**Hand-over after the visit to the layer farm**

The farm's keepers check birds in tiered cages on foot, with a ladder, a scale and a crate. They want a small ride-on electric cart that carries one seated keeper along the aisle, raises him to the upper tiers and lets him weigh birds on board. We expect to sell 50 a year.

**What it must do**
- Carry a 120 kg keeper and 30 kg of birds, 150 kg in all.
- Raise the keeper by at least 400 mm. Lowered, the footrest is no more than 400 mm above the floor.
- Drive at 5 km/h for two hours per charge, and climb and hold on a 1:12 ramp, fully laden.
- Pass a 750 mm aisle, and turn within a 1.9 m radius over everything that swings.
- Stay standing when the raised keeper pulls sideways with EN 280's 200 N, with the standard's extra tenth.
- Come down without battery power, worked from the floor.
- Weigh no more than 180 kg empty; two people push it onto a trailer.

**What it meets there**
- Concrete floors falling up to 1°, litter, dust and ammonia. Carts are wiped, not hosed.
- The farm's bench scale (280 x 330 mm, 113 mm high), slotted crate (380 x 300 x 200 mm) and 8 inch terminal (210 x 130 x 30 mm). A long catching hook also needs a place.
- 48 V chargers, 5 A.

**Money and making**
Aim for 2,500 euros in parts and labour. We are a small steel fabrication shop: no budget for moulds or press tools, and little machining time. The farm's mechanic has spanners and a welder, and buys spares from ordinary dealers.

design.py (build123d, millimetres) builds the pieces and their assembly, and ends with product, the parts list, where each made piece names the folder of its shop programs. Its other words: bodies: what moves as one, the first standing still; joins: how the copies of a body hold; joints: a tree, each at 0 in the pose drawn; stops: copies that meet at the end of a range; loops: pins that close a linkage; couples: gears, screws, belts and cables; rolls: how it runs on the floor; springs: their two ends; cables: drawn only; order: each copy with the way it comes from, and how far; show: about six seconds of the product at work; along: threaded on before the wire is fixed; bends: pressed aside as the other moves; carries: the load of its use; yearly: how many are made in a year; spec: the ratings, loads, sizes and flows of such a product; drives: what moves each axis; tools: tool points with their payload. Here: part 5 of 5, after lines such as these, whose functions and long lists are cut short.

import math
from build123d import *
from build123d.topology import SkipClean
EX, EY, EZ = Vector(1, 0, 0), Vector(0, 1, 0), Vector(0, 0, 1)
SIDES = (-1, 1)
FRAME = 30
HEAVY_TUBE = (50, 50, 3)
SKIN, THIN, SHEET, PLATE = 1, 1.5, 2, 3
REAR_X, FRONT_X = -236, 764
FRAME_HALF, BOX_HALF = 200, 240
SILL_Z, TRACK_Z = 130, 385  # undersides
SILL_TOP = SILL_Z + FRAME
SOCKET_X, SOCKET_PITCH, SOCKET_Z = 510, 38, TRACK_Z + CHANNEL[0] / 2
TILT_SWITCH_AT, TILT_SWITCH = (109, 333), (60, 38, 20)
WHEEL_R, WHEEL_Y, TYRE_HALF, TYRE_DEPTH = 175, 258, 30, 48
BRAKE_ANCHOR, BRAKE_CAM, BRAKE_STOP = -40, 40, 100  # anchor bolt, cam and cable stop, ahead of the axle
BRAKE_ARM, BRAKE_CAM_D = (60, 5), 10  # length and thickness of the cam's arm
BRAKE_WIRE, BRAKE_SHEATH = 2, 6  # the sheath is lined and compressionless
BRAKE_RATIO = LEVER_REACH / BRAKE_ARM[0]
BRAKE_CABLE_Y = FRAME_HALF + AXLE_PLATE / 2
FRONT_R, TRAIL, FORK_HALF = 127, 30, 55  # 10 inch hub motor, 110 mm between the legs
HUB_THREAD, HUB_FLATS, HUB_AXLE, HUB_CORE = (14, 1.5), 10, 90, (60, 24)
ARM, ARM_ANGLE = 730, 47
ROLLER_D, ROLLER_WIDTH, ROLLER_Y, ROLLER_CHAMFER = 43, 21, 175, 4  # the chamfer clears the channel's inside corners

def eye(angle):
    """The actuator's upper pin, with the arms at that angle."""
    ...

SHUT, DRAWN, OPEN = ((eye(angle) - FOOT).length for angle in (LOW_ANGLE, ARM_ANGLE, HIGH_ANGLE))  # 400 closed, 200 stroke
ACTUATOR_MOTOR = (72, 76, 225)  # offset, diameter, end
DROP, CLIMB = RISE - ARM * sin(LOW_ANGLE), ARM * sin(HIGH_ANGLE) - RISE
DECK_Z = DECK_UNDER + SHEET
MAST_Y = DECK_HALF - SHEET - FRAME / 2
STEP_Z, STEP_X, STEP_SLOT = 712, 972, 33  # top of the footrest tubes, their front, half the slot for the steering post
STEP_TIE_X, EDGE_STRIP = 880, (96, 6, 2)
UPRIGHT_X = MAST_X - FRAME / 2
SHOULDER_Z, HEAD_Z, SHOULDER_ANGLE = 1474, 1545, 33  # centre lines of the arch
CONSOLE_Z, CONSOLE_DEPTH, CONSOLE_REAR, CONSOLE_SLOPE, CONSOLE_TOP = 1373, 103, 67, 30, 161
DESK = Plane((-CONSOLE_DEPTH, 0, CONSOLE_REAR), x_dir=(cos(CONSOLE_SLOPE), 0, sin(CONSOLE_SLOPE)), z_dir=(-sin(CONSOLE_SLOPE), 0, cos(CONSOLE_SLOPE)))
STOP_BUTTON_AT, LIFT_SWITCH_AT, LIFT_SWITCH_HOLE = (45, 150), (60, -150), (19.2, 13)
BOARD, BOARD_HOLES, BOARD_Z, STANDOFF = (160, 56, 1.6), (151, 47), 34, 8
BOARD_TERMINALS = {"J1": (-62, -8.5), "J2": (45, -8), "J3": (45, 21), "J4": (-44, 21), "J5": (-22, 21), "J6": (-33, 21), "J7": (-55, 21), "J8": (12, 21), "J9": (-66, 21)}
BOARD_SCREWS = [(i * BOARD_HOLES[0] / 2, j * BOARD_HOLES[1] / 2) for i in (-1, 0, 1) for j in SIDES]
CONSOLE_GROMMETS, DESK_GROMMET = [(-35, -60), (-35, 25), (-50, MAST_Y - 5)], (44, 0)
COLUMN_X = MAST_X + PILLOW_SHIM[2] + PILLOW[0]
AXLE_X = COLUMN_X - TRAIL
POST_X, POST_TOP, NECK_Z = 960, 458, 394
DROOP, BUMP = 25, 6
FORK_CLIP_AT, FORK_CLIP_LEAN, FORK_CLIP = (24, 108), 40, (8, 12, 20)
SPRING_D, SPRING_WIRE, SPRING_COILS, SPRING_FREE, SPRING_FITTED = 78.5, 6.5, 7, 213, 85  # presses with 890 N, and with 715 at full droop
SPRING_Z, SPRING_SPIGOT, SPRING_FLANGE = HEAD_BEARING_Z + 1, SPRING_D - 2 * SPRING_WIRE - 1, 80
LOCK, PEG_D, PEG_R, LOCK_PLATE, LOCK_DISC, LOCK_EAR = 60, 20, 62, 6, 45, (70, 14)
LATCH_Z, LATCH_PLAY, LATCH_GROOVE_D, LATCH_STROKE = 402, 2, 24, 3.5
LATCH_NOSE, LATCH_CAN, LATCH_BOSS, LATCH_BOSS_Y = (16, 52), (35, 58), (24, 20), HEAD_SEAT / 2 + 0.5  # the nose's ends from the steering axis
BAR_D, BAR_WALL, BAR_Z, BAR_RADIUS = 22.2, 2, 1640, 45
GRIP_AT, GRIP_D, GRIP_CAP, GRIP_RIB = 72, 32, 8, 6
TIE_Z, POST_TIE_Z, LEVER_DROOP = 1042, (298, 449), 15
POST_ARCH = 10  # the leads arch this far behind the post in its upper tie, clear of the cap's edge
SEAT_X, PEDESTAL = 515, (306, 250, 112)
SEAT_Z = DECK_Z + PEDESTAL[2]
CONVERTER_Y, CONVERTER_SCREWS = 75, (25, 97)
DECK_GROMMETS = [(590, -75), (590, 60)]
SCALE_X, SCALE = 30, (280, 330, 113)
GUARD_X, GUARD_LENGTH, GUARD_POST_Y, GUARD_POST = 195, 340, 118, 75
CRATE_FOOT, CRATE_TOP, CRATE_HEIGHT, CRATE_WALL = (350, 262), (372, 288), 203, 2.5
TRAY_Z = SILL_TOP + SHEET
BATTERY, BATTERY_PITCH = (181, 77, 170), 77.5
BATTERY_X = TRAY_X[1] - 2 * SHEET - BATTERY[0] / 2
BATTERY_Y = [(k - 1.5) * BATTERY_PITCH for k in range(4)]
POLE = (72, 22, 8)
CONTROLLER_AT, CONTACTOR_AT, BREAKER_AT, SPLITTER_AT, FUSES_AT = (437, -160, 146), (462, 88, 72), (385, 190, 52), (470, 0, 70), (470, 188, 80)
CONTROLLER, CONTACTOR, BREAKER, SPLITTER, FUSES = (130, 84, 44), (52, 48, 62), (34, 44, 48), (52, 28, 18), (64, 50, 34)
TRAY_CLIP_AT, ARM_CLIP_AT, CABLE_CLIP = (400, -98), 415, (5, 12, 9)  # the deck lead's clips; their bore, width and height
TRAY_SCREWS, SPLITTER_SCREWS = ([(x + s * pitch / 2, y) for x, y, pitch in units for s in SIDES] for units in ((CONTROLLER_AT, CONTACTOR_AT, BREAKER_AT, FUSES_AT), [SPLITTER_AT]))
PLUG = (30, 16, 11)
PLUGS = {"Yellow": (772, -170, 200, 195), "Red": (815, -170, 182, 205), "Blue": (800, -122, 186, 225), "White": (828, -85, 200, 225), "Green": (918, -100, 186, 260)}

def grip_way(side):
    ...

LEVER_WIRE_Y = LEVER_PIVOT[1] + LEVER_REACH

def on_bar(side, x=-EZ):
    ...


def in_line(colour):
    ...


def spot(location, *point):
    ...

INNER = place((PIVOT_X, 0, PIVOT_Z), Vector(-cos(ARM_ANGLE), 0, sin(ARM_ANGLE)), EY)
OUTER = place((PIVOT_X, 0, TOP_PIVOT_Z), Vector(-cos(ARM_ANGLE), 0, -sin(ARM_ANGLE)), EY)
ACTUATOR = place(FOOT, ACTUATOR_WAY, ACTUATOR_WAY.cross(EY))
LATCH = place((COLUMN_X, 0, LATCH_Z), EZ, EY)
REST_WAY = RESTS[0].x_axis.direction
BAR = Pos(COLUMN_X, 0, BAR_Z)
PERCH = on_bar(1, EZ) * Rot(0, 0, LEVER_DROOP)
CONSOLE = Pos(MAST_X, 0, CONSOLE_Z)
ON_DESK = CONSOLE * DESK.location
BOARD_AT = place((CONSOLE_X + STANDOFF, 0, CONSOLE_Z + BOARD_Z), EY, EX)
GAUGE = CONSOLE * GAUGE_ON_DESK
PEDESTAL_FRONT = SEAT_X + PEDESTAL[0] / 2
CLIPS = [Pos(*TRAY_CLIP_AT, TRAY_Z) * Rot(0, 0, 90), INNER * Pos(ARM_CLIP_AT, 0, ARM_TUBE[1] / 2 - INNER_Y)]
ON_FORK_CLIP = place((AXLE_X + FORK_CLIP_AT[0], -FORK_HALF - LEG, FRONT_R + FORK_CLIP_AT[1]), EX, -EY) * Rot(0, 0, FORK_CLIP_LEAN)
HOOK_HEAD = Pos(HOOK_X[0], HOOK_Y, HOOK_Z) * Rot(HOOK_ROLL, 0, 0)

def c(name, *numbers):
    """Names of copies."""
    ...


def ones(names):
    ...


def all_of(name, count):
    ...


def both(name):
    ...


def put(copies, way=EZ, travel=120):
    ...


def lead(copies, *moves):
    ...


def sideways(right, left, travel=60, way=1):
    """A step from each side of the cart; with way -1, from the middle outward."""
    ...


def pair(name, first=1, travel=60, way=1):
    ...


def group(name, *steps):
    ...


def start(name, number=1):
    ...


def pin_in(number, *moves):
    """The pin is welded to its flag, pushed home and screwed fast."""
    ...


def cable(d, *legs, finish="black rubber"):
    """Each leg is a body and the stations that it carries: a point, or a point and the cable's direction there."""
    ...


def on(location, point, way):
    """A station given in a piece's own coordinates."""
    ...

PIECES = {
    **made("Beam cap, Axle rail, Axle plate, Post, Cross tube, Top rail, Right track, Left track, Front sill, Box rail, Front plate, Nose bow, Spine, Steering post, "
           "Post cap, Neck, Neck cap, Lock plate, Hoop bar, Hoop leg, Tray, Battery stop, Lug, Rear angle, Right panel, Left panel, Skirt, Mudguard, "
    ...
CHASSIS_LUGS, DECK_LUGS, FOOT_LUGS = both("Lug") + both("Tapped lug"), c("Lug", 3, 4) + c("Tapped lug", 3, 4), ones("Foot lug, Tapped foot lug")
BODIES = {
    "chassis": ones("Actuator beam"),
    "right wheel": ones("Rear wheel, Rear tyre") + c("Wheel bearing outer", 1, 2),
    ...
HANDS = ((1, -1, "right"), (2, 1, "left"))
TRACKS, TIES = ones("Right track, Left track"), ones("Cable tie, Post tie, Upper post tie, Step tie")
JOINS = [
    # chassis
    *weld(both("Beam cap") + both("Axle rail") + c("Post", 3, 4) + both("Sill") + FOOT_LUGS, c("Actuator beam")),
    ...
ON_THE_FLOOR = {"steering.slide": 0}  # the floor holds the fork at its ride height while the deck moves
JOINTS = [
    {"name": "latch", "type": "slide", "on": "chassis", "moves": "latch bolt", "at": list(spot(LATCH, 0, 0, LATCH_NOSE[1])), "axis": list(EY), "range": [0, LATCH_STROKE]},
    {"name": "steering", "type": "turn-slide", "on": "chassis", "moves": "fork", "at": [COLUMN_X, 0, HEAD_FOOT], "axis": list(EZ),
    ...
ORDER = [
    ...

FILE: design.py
    lead(c("Motor controller"), EZ * 100, EY * 60, EZ * 200), lead(ones("Contactor, Breaker, Fuse block"), EZ * 100, -EY * 70, EZ * 200),
    lead(all_of("Tray screw", len(TRAY_SCREWS)), EZ * 100, EX * 5), put(c("Brake splitter"), -EZ, 60), put(both("Splitter screw"), -EZ, 60),
    put(c("Charging socket"), -EY), put(both("Socket screw"), EY, 40),
    # the scissor is fed in from the rear
    group("inner arms", group("lift yoke", start("Lift tube"), put(ones("Lift lug, Tapped lift lug"), INNER.x_axis.direction)), {"put": ["@lift yoke"]},
          *pair("Scissor arm"), *pair("Arm boss"), *pair("Arm boss", 3), put(both("Rest block"), REST_WAY), put(c("Cable clip", 2), EY, 30), put(c("Roller axle", 1), EY, 400), *pair("Pivot bush"), *pair("Pivot bush", 3)),
    group("scissor", start("Roller axle", 2), *pair("Scissor arm", 3), *pair("Arm boss", 5), *pair("Arm boss", 7), *pair("Pivot bush", 5),
          put(["@inner arms"], EZ, 800), *pair("Centre pin", travel=90), *pair("Centre washer", travel=30, way=-1), *pair("Centre nut", travel=30, way=-1), *pair("Roller"), *pair("Roller", 3)),
    put(["@scissor"], -EX, 1050), *pin_in(1, EZ * 30 - EX * 40, EZ * 700), *pin_in(2, EZ * 30 - EX * 40, EZ * 700),
    *[step for n, s, _ in HANDS for step in (lead(c("Track stop", n, n + 2), -s * EY * 110, EZ * 700), lead(c("Stop bolt", n, n + 2), -EZ * 55, -s * EY * 110, EZ * 800))],
    put(c("Rear angle")), lead(both("Angle bolt"), -EZ * 60, -EX * 60), put(both("Angle nut")),
    lead(ones("Actuator case, Actuator rod"), EZ * 60, -EY * 35, EX * 280 + EZ * 860), *pin_in(3, EX * 60 + EZ * 100, -EY * 300), *pin_in(6, EZ * 500),
    *[step for n, _, hand in HANDS for step in (
        group(f"{hand} buffer", {"put": c("Buffer stud", n) + c("Rest buffer", n)}, put(c("Buffer nut", n), -REST_WAY, 30)), put([f"@{hand} buffer"], REST_WAY, 60))],
    # the deck with footrest and mast, welded and fitted out on the bench
    group("deck", group("pivot beam", start("Deck beam"), put(DECK_LUGS, -EX)), {"put": ["@pivot beam"]},
          put(both("Hanger"), -EZ), put(both("Deck track"), -EX), put(c("Deck")), put(ones("Rear rib, Deck rib"), -EZ),
          put(both("Deck gusset") + c("Deck spine"), -EZ), put(c("Heel bar"), -EZ), put(both("Step rail") + both("Slot rail"), EX), put(both("Toe bar"), -EZ), put(all_of("Tube cap", 4), EX),
          put(both("Upright")), put(both("Step gusset") + both("Mast gusset")), put(both("Shoulder")), put(c("Head bar"), EX), put(c("Console"), -EX), *pair("Console side"), put(c("Pedestal")),
          put(all_of("Standoff", len(BOARD_SCREWS)), -EX, 20), put(all_of("Console grommet", 3), -EZ, 20), put(c("Console grommet", 4), DESK.z_dir, 20), put(both("Deck grommet"), EZ, 20),
          put(ones("Stop button, Lift switch"), DESK.z_dir, 50), put(c("Stop button nut"), -DESK.z_dir, 32),
          put(c("Terminal bracket"), DESK.z_dir), put(both("Bracket screw"), DESK.z_dir),
          put(both("Pot magnet"), EX), put(both("Magnet screw"), EX),
          put(c("Converter"), -EX, 320), put(both("Converter screw"), EX), put(ones("Seat cushion, Seat back, Recliner knob")), put(all_of("Seat bolt", 4), -EZ, 140),
          *[step for n in (1, 2) for step in (
              group(f"guard {n}", start("Guard foot", n), put(c("Guard post", 2 * n - 1, 2 * n)), put(c("Guard rail", n)), *pair("Guard cap", 2 * n - 1),
                    put(c("Guard tab", 2 * n - 1, 2 * n), EX * (3 - 2 * n)), *pair("Tube plug", 2 * n - 1)),
              put([f"@guard {n}"]))], put(all_of("Guard screw", 8), -EZ),
          put(both("Hook clip"), -EY), put(both("Clip screw"), -EY),
          *[lead(c(f"{hand.title()} foot plate"), EZ * 70, EX * 80, s * EY * 300) for _, s, hand in HANDS], put(all_of("Step screw", 4)), put(c("Edge strip"), EZ, 20)),
    lead(["@deck"], EX * 285, EZ * 500), *pin_in(4, -EZ * 120, -EY * 300), *pin_in(5, -EZ * 120, EY * 300),
    # board, steering shaft and handlebar; the pillow block is shimmed and tightened with the deck lowered, where the shaft is shortest
    put(c("Control board"), EX, 250), put(all_of("Board screw", len(BOARD_SCREWS)), EX, 20),
    put(c("Pillow shim"), EX), put(ones("Pillow block, Pillow ring"), EX), put(both("Pillow bolt"), -EX, 80), put(both("Pillow washer"), EX), put(both("Pillow nut"), EX),
    put(c("Steering shaft"), EZ, 730), put(c("Set screw"), EX), lead(c("Face plate"), EX * 12, -EZ * 45, -EY * 450), put(all_of("Face washer", 4), EX), put(all_of("Face screw", 4), EX),
    put(c("Battery gauge"), DESK.z_dir), put(both("Gauge screw"), DESK.z_dir), put(c("Terminal"), DESK.z_dir), *sideways(c("Terminal screw", 1, 3), c("Terminal screw", 2, 4)),
    put(c("Stem")), put(c("Stem bolt"), -EX, 42), put(c("Stem nut"), EX), put(c("Handlebar")), put(c("Stem cap")), put(all_of("Stem screw", 4)),
    put(ones("Throttle housing, Twist grip"), grip_way(-1), 170), put(ones("Lever perch, Brake lever"), grip_way(1), 190), put(c("Switch housing"), grip_way(1), 160), put(c("Left grip"), grip_way(1), 140),
    *[put(c("Grip cap", n), grip_way(s), 20) for n, s, _ in HANDS],
    put(ones("Lamp pod, Lamp lens, Ignition key")), put(c("Lamp screw"), -EX),
    *[step for n, s, hand in HANDS for step in (
        group(f"{hand} carrier", start("Carrier arm", n), put(c("Carrier cheek", 2 * n - 1), s * EY), put(c("Carrier cheek", 2 * n), -s * EY), put(c("Carrier cap", n))),
        put([f"@{hand} carrier"], EX), put(c("Carrier washer", 2 * n - 1, 2 * n), -EX, 40), put(c("Carrier bolt", n), -EY), put(c("Carrier nut", n), EY, 20))],
    # batteries, cables, covers and the loose gear
    *[put(c("Battery", n), EY, 450) for n in (1, 2, 3, 4)],
    group("strap", start("Battery strap"), put(c("Battery pad"), -EZ, 20)), lead(["@strap"], EZ * 5, -EX * 115, -EZ * 40, EY * 450),
    *[step for n, s, _ in HANDS for step in (group(f"rod {n}", start("Strap rod", n), put(c("Strap nut", n), EZ, 20)), lead([f"@rod {n}"], EZ * 300, s * EY * 200))], put(c("Strap nut", 3, 4), -EZ, 20),
    {"put": TIES, "in_place": "tied"}, lead([f"{colour} plug-1" for colour in PLUGS], EX * 15 + EZ * 40, -EY * 300),
    *sideways(c("Right panel"), c("Left panel")), put(all_of("Panel screw", 4), EZ, 30), *sideways(c("Panel screw", 5, 7, 9), c("Panel screw", 6, 8, 10)),
    put(ones("Scale, Scale keypad"), EZ, 200), put(c("Crate"), EZ, 200),
    group("hook", start("Hook rod"), put(c("Hook cap"), -EX), put(c("Tine plate"), -EX), put(all_of("Tine", 3), -HOOK_HEAD.y_axis.direction), put(c("Hook grip"), EX), put(c("Hook pin"))), put(["@hook"], -EY),
]


def plug_end(colour, end):
    return on(in_line(colour), (end * PLUG[0] / 2, 0, 0), EX)


def tie(ahead, y):
    return [(COLUMN_X + ahead, y, TIE_Z), -EZ]


def down_the_post(y):
    """Along the neck, over the post and down behind it, in the slot of the footrest."""
    rear, top = POST_X - HEAVY_TUBE[0] / 2 - 4.5, POST_TOP + SHEET + 16
    arch = [(POST_X + 90, y, top), -EX], [(rear - POST_ARCH + 32, y, top), -EX], [(rear - POST_ARCH, y, top - 32), -EZ]
    return *arch, [(rear, y, POST_TIE_Z[0]), -EZ], [(rear, y, POST_TIE_Z[0] - 28), -EZ]


def pole(battery, side, way=EZ):
    return [(BATTERY_X + POLE[0], BATTERY_Y[battery] + side * POLE[1], TRAY_Z + BATTERY[2] + POLE[2]), way]


def on_top(at, size, x, y, way):
    """A terminal on top of one of the tray's units."""
    return [(at[0] + x, at[1] + y, TRAY_Z + size[2]), way]


def at_fuses(x, y):
    return on_top(FUSES_AT, FUSES, x, y, -EZ)


def at_controller(y, z):
    return [(CONTROLLER_AT[0] + CONTROLLER[0] / 2, CONTROLLER_AT[1] + y, TRAY_Z + z), -EX]


def at_board(name):
    return on(BOARD_AT, (*BOARD_TERMINALS[name], BOARD[2]), EZ)


def off_board(name):
    """A power lead leaves its plug square to the board."""
    return at_board(name), on(BOARD_AT, (*BOARD_TERMINALS[name], 24), EZ)


def through_floor(k, way):
    return [on(CONSOLE, (*CONSOLE_GROMMETS[k], way * z), EZ * way) for z in (-5, 6)]


def through_deck(k, way):
    return [[(*DECK_GROMMETS[k], DECK_Z + way * z), EZ * way] for z in (-6, 6)]


def on_wire(s, x):
    """A station on the line of a drum brake's inner wire."""
    return [(x, s * BRAKE_CABLE_Y, WHEEL_R + BRAKE_ARM[0]), -EX]


def to_drum(s):
    """The sheath ends on the adjuster."""
    return (350, s * 62, 150), (280, s * 124, 186), [(205, s * 160, 222), (-1, 0.6 * s, 0.3)], on_wire(s, BRAKE_STOP + 36), on_wire(s, BRAKE_STOP + 22)


def through_clip(k, way):
    return [on(CLIPS[k], (0, way * y, CABLE_CLIP[2]), EY * way) for y in (-CABLE_CLIP[1] / 2, CABLE_CLIP[1] / 2)]


def at_splitter(end, y):
    return [(SPLITTER_AT[0] + end * SPLITTER[0] / 2, SPLITTER_AT[1] + y, SILL_TOP - 12), -EX]


LEVER_SHEATH = [
    ("handlebar", on(PERCH, (0, LEVER_WIRE_Y, 14), -EZ), (COLUMN_X + 22, 70, BAR_Z + 20), [(COLUMN_X + 32, 5, BAR_Z - 45), (0, -0.8, -1)]),
    ("deck", [(COLUMN_X + 14, -56, HEAD_Z - 45), (-0.3, 0, -1)], (1160, -40, 1400), (1172, -36, 1325), (1240, -35, 1250), (1298, -35, 1190)),
    ("fork", (1246, -22, 1105), tie(20, 0), (1225, -22, 960), (1266, -35, 878), (1215, -35, 760), [(1200, 10, 620), (-0.1, 0.4, -1)]),
    ("chassis", *down_the_post(14.5), (885, 40, 165), [(FRONT_X - FRAME / 2, 40, SILL_Z - 6), -EX], (620, 18, 136), at_splitter(1, 0))]
DRUM_SHEATHS = [("chassis", at_splitter(-1, s * 8), *to_drum(s)) for s in SIDES]
RED = "#c0281e rubber"
# Supply rails; the frame carries no current, and boots cover the battery poles
#   48 V, 30 A: four 12 V 20 Ah blocks in series, through the breaker. Minus runs to the motor controller, and on to the fuse block's bus.
#   48 V control, 1 A: fuse block (3 A), red plug, console harness, board J9, fuse F2, stop chain (J4: stop button; J6: key, charging interlock).
#     The chain feeds the contactor's coil (J5) and the lift switch (J3). Its cores run in the console harness to the fuse block's terminals.
#   48 V behind the contactor, so that stop button and key take the power off both drives:
#     travel, 25 A: motor controller;
#     lift, 9.5 A at most: fuse block (15 A), red plug, console harness, board J1, fuse F1, relays K1 and K2, transistor Q1;
#     fuse block (3 A each) to the converter, and to lamp and horn.
#   48 V charging, 5 A: socket, fuse block (10 A), breaker.
#   12 V, 3 A: converter in the pedestal. 5 V, 50 mA: motor controller, for throttle and Hall sensors.
# Loads and inputs
#   Hub motor, 25 A peak, with its Hall sensors and brake: motor controller, green plug, motor lead (3 x 2.5 mm2, 2 x 0.5 mm2 and 5 x 0.25 mm2).
#     Springs apply the brake; the controller's brake output (48 V, 1 A) lifts it only while the cart is driven.
#   Fork latch, 0.2 A: the same output, through the actuator's "lowered" contact, yellow plug, latch lead (4 x 0.5 mm2). Its spring puts the bolt in
#     whenever the cart stands or the deck is up. Its own contact lies in series with the tilt switch's (J8): the deck rises only with the bolt home.
#   Actuator, 8 A, with its limit switches: J2, lift lead (2 x 2.5 mm2), blue plug. K1 and K2 lock each other out and set the direction without current;
#     Q1 starts, limits and breaks it, and U2 trips it when the lift stalls or is overloaded. Unless the actuator signals "lowered", the motor controller keeps to creep speed.
#   Throttle, reversing switch, brake cut-out, lamp, horn, key: leads to the pod, handlebar harness, white plug, motor controller, link to the fuse block.
#   Drum brakes: Bowden cable from the lever to the splitter, and one from there to each drum's adjuster and cam arm.
#   Tilt switch: yellow plug, fuse block. One contact (J8) bars raising; unless the deck is lowered, the other stops travel
#     at the motor controller's inhibit input and sounds the horn. Lowering is always free.
#   Battery gauge: J7. Terminal and scale: leads from the converter.
# The loops above the column's tie, and those on each side of the scissor arm's clip, have slack at full height and full lock.
# Each lead is drawn as one round cable with all its cores
CABLES = [
    # handlebar harness
    cable(8, ("handlebar", on(BAR, (-36, -16, 21), -EZ), [(COLUMN_X - 22, -45, BAR_Z - 28), (0.7, -1, -0.6)]),
          ("deck", (1205, -158, 1545), (1215, -176, 1455), (1196, -152, 1365), (1204, -150, 1275), (1230, -140, 1200)),
          ("fork", (1204, -40, 1120), tie(19.5, -9), (1180, -30, 959), (1160, -68, 839), (1166, -58, 749), (1186, -26, 680), [(1178, -34, 600), (-0.3, -0.1, -1)]),
          ("chassis", *down_the_post(-11), (895, -32, 212), plug_end("White", -1))),
    cable(8, ("chassis", plug_end("White", 1), (775, -150, 222), [(720, -180, 226), -EX], (580, -176, 215), at_controller(0, 34))),
    # console harness and lift lead
    cable(8, ("deck", *off_board("J1"), *through_floor(0, -1), (1110, -84, 1320), (1160, -150, 1270), (1202, -158, 1185)),
          ("fork", (1206, -56, 1112), tie(29.5, 0), (1196, -12, 930), (1194, -26, 800), (1194, -16, 690), [(1186, -34, 590), (-0.3, -0.3, -1)]),
          ("chassis", *down_the_post(-2), (885, -30, 190), (862, -115, 176), plug_end("Red", -1))),
    cable(8, ("chassis", plug_end("Red", 1), [(740, -192, 192), -EX], [(600, -190, 196), (-1, 0, 0.2)], (515, -110, 255), (506, 20, 272), (500, 130, 256), at_fuses(22, -14))),
    cable(8, ("deck", *off_board("J2"), *through_floor(1, -1), (1130, -22, 1322), (1218, -100, 1262), (1240, -105, 1188)),
          ("fork", (1208, -20, 1118), tie(19.5, 9), (1188, 2, 930), (1187, -12, 800), (1187, -4, 690), [(1188, 26, 590), (-0.3, 0.3, -1)]),
          ("chassis", *down_the_post(7), (875, -15, 182), (838, -78, 180), plug_end("Blue", -1))),
    cable(8, ("chassis", plug_end("Blue", 1), [(728, -170, 208), -EX], [(560, -168, 204), (-1, 0.1, 0)], (505, -90, 205), [(430, 35, 200), (-1, 0.8, 0)]),
          ("actuator case", on(ACTUATOR, (120, ACTUATOR_MOTOR[0], -ACTUATOR_MOTOR[1] / 2), EZ))),
    cable(3, ("chassis", plug_end("Blue", 1), [(728, -178, 200), -EX], [(560, -180, 186), -EX], at_controller(-14, 14))),
    # motor lead
    cable(8, ("fork", [(AXLE_X, -HUB_AXLE, FRONT_R), -EY], [(AXLE_X + 22, -HUB_AXLE - 35, FRONT_R + 26), (0.6, 0, 0.8)], (AXLE_X + 39, -HUB_AXLE - 12, FRONT_R + 70),
              *[on(ON_FORK_CLIP, (0, s * FORK_CLIP[1] / 2, FORK_CLIP[2]), EY) for s in SIDES]),
          ("chassis", [(1114, -82, 430), (-0.1, 0.2, 1)], (1062, -42, 496), *down_the_post(-20)[1:], (927, -42, 205), plug_end("Green", -1))),
    cable(8, ("chassis", plug_end("Green", 1), (885, -182, 178), [(790, -206, 190), -EX], [(600, -204, 192), -EX], at_controller(-28, 24))),
    # latch lead
    cable(4, ("chassis", on(LATCH, (0, 0, LATCH_NOSE[1] + LATCH_CAN[1]), EZ), [(COLUMN_X - 22, 128, LATCH_Z + 6), (-1, 0, 0.3)], (1100, 62, 456), *down_the_post(20),
              (880, 6, 226), (822, -120, 220), plug_end("Yellow", -1))),
    # brake cables: the sheaths, and inside them the pull from the lever to each cam arm; the splitter's yoke is left out
    cable(BRAKE_SHEATH, *LEVER_SHEATH), *[cable(BRAKE_SHEATH, sheath) for sheath in DRUM_SHEATHS],
    *[cable(BRAKE_WIRE, ("brake lever", on(PERCH, (0, LEVER_WIRE_Y, 31), -EZ)), *LEVER_SHEATH, (*sheath, on_wire(s, BRAKE_STOP - 4)), (f"{hand} brake arm", on_wire(s, BRAKE_CAM + 6)), finish="steel")
      for sheath, (_, s, hand) in zip(DRUM_SHEATHS, HANDS)],
    # leads of throttle, switches and brake lever
    cable(4, ("handlebar", on(on_bar(-1), (17, 0, GRIP_AT - 24), -EZ), spot(BAR, -22, -122, 62), spot(BAR, 8, -84, 34), [spot(BAR, 8, -42, 34), EY])),
    cable(4, ("handlebar", on(on_bar(1), (17, 0, GRIP_AT - 24), -EZ), spot(BAR, -22, 122, 62), spot(BAR, 8, 84, 34), [spot(BAR, 8, 42, 34), -EY])),
    cable(3, ("handlebar", on(PERCH, (0, 38, 14), -EZ), spot(BAR, 14, 92, 58), [spot(BAR, 10, 56, 46), -EY])),
    # batteries and switchgear
    *[cable(5, ("chassis", pole(k, 1), pole(k + 1, -1, -EZ)), finish=RED) for k in range(3)],
    cable(6, ("chassis", pole(3, 1), [(675, 140, 366), -EX], (500, 160, 325), on_top(BREAKER_AT, BREAKER, -8, 10, -EZ)), finish=RED),

    cable(6, ("chassis", on_top(BREAKER_AT, BREAKER, -8, -12, EZ), [(410, 140, 262), (1, -1, 0)], on_top(CONTACTOR_AT, CONTACTOR, -16, 10, -EZ)), finish=RED),
    cable(6, ("chassis", on_top(CONTACTOR_AT, CONTACTOR, 16, -10, EZ), [(490, 40, 256), -EY], [(520, -80, 240), (0.4, -1, -0.4)], (535, -118, 205), at_controller(30, 26)), finish=RED),
    cable(6, ("chassis", pole(0, -1), [(675, -140, 366), -EX], [(560, -146, 356), -EX], [(530, -146, 325), -EZ], [(530, -146, 225), -EZ], at_controller(14, 30))),
    cable(4, ("chassis", [(FRONT_X - PLATE - 10, TILT_SWITCH_AT[0], TILT_SWITCH_AT[1] - 13), -EZ], (770, 70, 250), (812, -70, 222), (816, -140, 208), plug_end("Yellow", -1)), finish="#d8c8a8 rubber"),
    cable(4, ("chassis", plug_end("Yellow", 1), [(700, -184, 210), -EX], (560, -186, 228), (500, -100, 266), (484, 30, 276), (480, 130, 256), at_fuses(8, -16)), finish="#d8c8a8 rubber"),
    cable(3, ("chassis", plug_end("Yellow", 1), [(700, -190, 204), -EX], [(560, -196, 200), -EX], at_controller(-36, 36)), finish="#d8c8a8 rubber"),
    cable(6, ("chassis", [(SOCKET_X, -FRAME_HALF, SOCKET_Z), EY], [(SOCKET_X, -178, SOCKET_Z), EY], [(SOCKET_X, -152, SOCKET_Z - 30), -EZ], (490, -90, 295), (470, 30, 282), (466, 130, 262), at_fuses(-6, -16))),
    cable(6, ("chassis", on_top(BREAKER_AT, BREAKER, 8, 10, EZ), [(420, 201, 236), EX], at_fuses(-22, 14)), finish=RED),
    cable(5, ("chassis", on_top(CONTACTOR_AT, CONTACTOR, 10, 12, EZ), [(474, 150, 246), EY], at_fuses(2, 12))),
    cable(8, ("chassis", at_controller(36, 10), [(522, -92, 176), EY], [(512, 60, 200), (0, 1, 0.4)], [(500, 166, 228), (-0.2, 1, 0)], at_fuses(24, 8))),
    # deck leads: fuse block to converter, converter to terminal and scale
    cable(5, ("chassis", on_top(FUSES_AT, FUSES, -22, -14, EZ), [(436, 140, 222), -EY], (420, 90, 186), [(404, 10, 172), -EY], (384, -48, 172), [(374, -76, 171), -EY], *through_clip(0, -1),
              [(480, -100, 220), EZ], (420, -100, 280), (355, -97, 365), (368, -97, 490), (402, -100, 600)),
          ("inner arms", *through_clip(1, 1)),
          ("deck", (478, -80, 780), (500, -36, 835), (565, -45, 872), *through_deck(0, 1), (612, -45, DECK_Z + 50), [(PEDESTAL_FRONT - 17, CONVERTER_Y - 28, DECK_Z + 60), EY])),
    cable(4, ("deck", [(PEDESTAL_FRONT - SHEET - 30, CONVERTER_Y - 10, DECK_Z + 55), -EX], *through_deck(1, -1), [(650, 60, DECK_Z - 56), EX], (765, 68, DECK_Z - 70), (795, 98, 825), (800, 72, 748),
              [(826, 20, STEP_Z - 4), (0.4, -0.1, -1)], [(STEP_TIE_X, STEP_SLOT + 12, STEP_Z - FRAME - 2.3), (1, 0.3, 0)], (960, 135, STEP_Z - 40), (1040, 166, STEP_Z - 5), [(UPRIGHT_X - 20, MAST_Y - 5, 830), EZ],
              [(UPRIGHT_X - 20, MAST_Y - 5, 1290), EZ], *through_floor(2, 1), [(1086, 140, CONSOLE_Z + 38), -EY], [(1092, 40, CONSOLE_Z + 38), -EY],
              on(ON_DESK, (*DESK_GROMMET, -8), EZ), on(ON_DESK, (*DESK_GROMMET, 31), EZ))),
    cable(4, ("deck", [(PEDESTAL_FRONT - SHEET - 30, CONVERTER_Y + 14, DECK_Z + 30), -EX], [(420, 80, DECK_Z + 4), -EX], (300, 70, DECK_Z + 14), [(SCALE_X + GUARD_X, 60, DECK_Z + 34), -EX],
              [(SCALE_X + SCALE[0] / 2, 60, DECK_Z + 40), -EX])),
    # in the console
    cable(4, ("deck", at_board("J4"), [(1062, 0, CONSOLE_Z + 50), EY], (1088, 126, CONSOLE_Z + 48), on(ON_DESK, (*STOP_BUTTON_AT, -30), EZ))),
    cable(4, ("deck", at_board("J3"), [(1068, -10, CONSOLE_Z + 58), -EY], (1096, -118, CONSOLE_Z + 58), on(ON_DESK, (*LIFT_SWITCH_AT, -14), EZ))),
    cable(3, ("deck", at_board("J7"), [(1068, -115, CONSOLE_Z + 42), -EY], on(GAUGE, (0, 0, -20), EZ))),
    *[cable(3, ("deck", at_board(name), [(1072, -45, CONSOLE_Z + 44), (1, -0.6, -0.6)], through_floor(0, -1)[0])) for name in ("J5", "J6", "J8", "J9")],
]

product = {
    "name": "Ride-on scissor-lift inspection cart for poultry houses",
    "yearly": 50,
    "pieces": PIECES,
    "bodies": BODIES,
    "joins": JOINS,
    "joints": JOINTS,
    "loops": [
        {"between": ["actuator rod", "inner arms"], "at": list(eye(ARM_ANGLE)), "axis": list(EY)},
        {"between": ["chassis", "roller 3"], "type": "slot", "at": list(spot(OUTER, ARM, 0, -ROLLER_Y - ROLLER_WIDTH / 2)), "axis": list(EY), "along": list(EX)},
        {"between": ["deck", "roller 1"], "type": "slot", "at": list(spot(INNER, ARM, 0, -ROLLER_Y - ROLLER_WIDTH / 2)), "axis": list(EY), "along": list(EX)},
        {"between": ["deck", "handlebar"], "at": [COLUMN_X, 0, HEAD_Z], "axis": list(EZ)},
    ],
    "stops": [
        *[{"joint": "steering.turn", "at": s * LOCK, "between": ones("Lock peg, Lock plate")} for s in SIDES],
        {"joint": "steering.slide", "at": -DROOP, "between": ones("Head washer, Head tube")},
        {"joint": "steering.slide", "at": BUMP, "between": ones("Spring seat, Head tube")},
        *[{"joint": "latch", "at": end, "between": ones("Latch bolt, Latch case")} for end in (0, LATCH_STROKE)],
        {"joint": "lift", "at": SHUT - DRAWN, "between": ones("Rest buffer, Deck rib")},
        # the upper limit switch trips just short of this stop
        {"joint": "lift", "at": OPEN - DRAWN, "between": ones("Actuator rod, Actuator case")},
        *[{"joint": f"{hand} carrier", "at": 90, "between": c("Carrier arm", n) + c("Upright", n)} for n, _, hand in HANDS],
        *[{"joint": f"{hand} carrier", "at": 0, "between": c("Carrier arm", n) + c("Pot magnet", n)} for n, _, hand in HANDS],
    ],
    "couples": [{"follows": f"{hand} brake arm", "drive": "brake lever", "ratio": BRAKE_RATIO, "between": c("Brake arm", n) + c("Brake lever"), "cable": True} for n, _, hand in HANDS],
    "springs": [{"copy": "Fork spring-1", "from": ["spring seat", [COLUMN_X, 0, SPRING_Z]], "to": ["chassis", [COLUMN_X, 0, SPRING_Z + SPRING_FITTED]]}],
    "bends": [c("Rest buffer", n) + c("Deck rib") for n, _, _ in HANDS],
    "rolls": {"along": list(EX), "driven_by": "front wheel",
              "wheels": [["front wheel", "Front tyre-1"], *[[f"{hand} {joint}", f"{tyre}-{n}"] for joint, tyre in (("wheel", "Rear tyre"), ("caster wheel", "Caster wheel")) for n, _, hand in HANDS]]},
    "drives": [
        {"joint": "front wheel", "by": ones("Hub motor axle, Hub motor shell"), "rated": 35, "peak": 80, "speed": 625, "brake": True},
        {"joint": "lift", "by": ones("Actuator case, Actuator rod"), "rated": 8000, "peak": 9600, "speed": 15, "brake": True},
        {"joint": "latch", "by": ones("Latch case, Latch bolt"), "rated": 25, "peak": 40, "speed": 70},
    ],
    "tools": [{"on": "Seat cushion-1", "at": [SEAT_X + 30, 0, SEAT_Z + 90], "payload_kg": 120}, {"on": "Crate-1", "at": [SCALE_X, 0, DECK_Z + SCALE[2] + CRATE_WALL], "payload_kg": 30}],
    "carries": [{"on": ["Seat cushion-1"], "newtons": 1200}, {"on": ["Scale-1"], "newtons": 300}],
    "cables": CABLES,
    "order": ORDER,
    "show": [
        {"move": {"lift": SHUT - DRAWN, **ON_THE_FLOOR}, "seconds": 1.5},
        {"move": {"latch": LATCH_STROKE}, "seconds": 0.1},
        {"move": {"front wheel": 60, "right caster": 180, "left caster": -180}, "seconds": 0.5},
        {"move": {"front wheel": 360}, "seconds": 1},
        {"move": {"steering.turn": 40}, "seconds": 0.6},
        {"move": {"steering.turn": 0}, "seconds": 0.6},
        {"move": {"latch": 0}, "seconds": 0.1},
        {"move": {"lift": OPEN - DRAWN, **ON_THE_FLOOR}, "seconds": 1.8},
        {"move": {"right carrier": 90, "left carrier": 90}, "seconds": 1},
    ],
    "spec": {"grams": 140000, "size": [1500, 640, None], "volts": 48, "watts": 400, "run_hours": 2,
             "work": [{"drive": "lift", "by": "motor", "out": "column slide", "travel": DROP + CLIMB, "newtons": 2000, "rated": 8000}]},
}
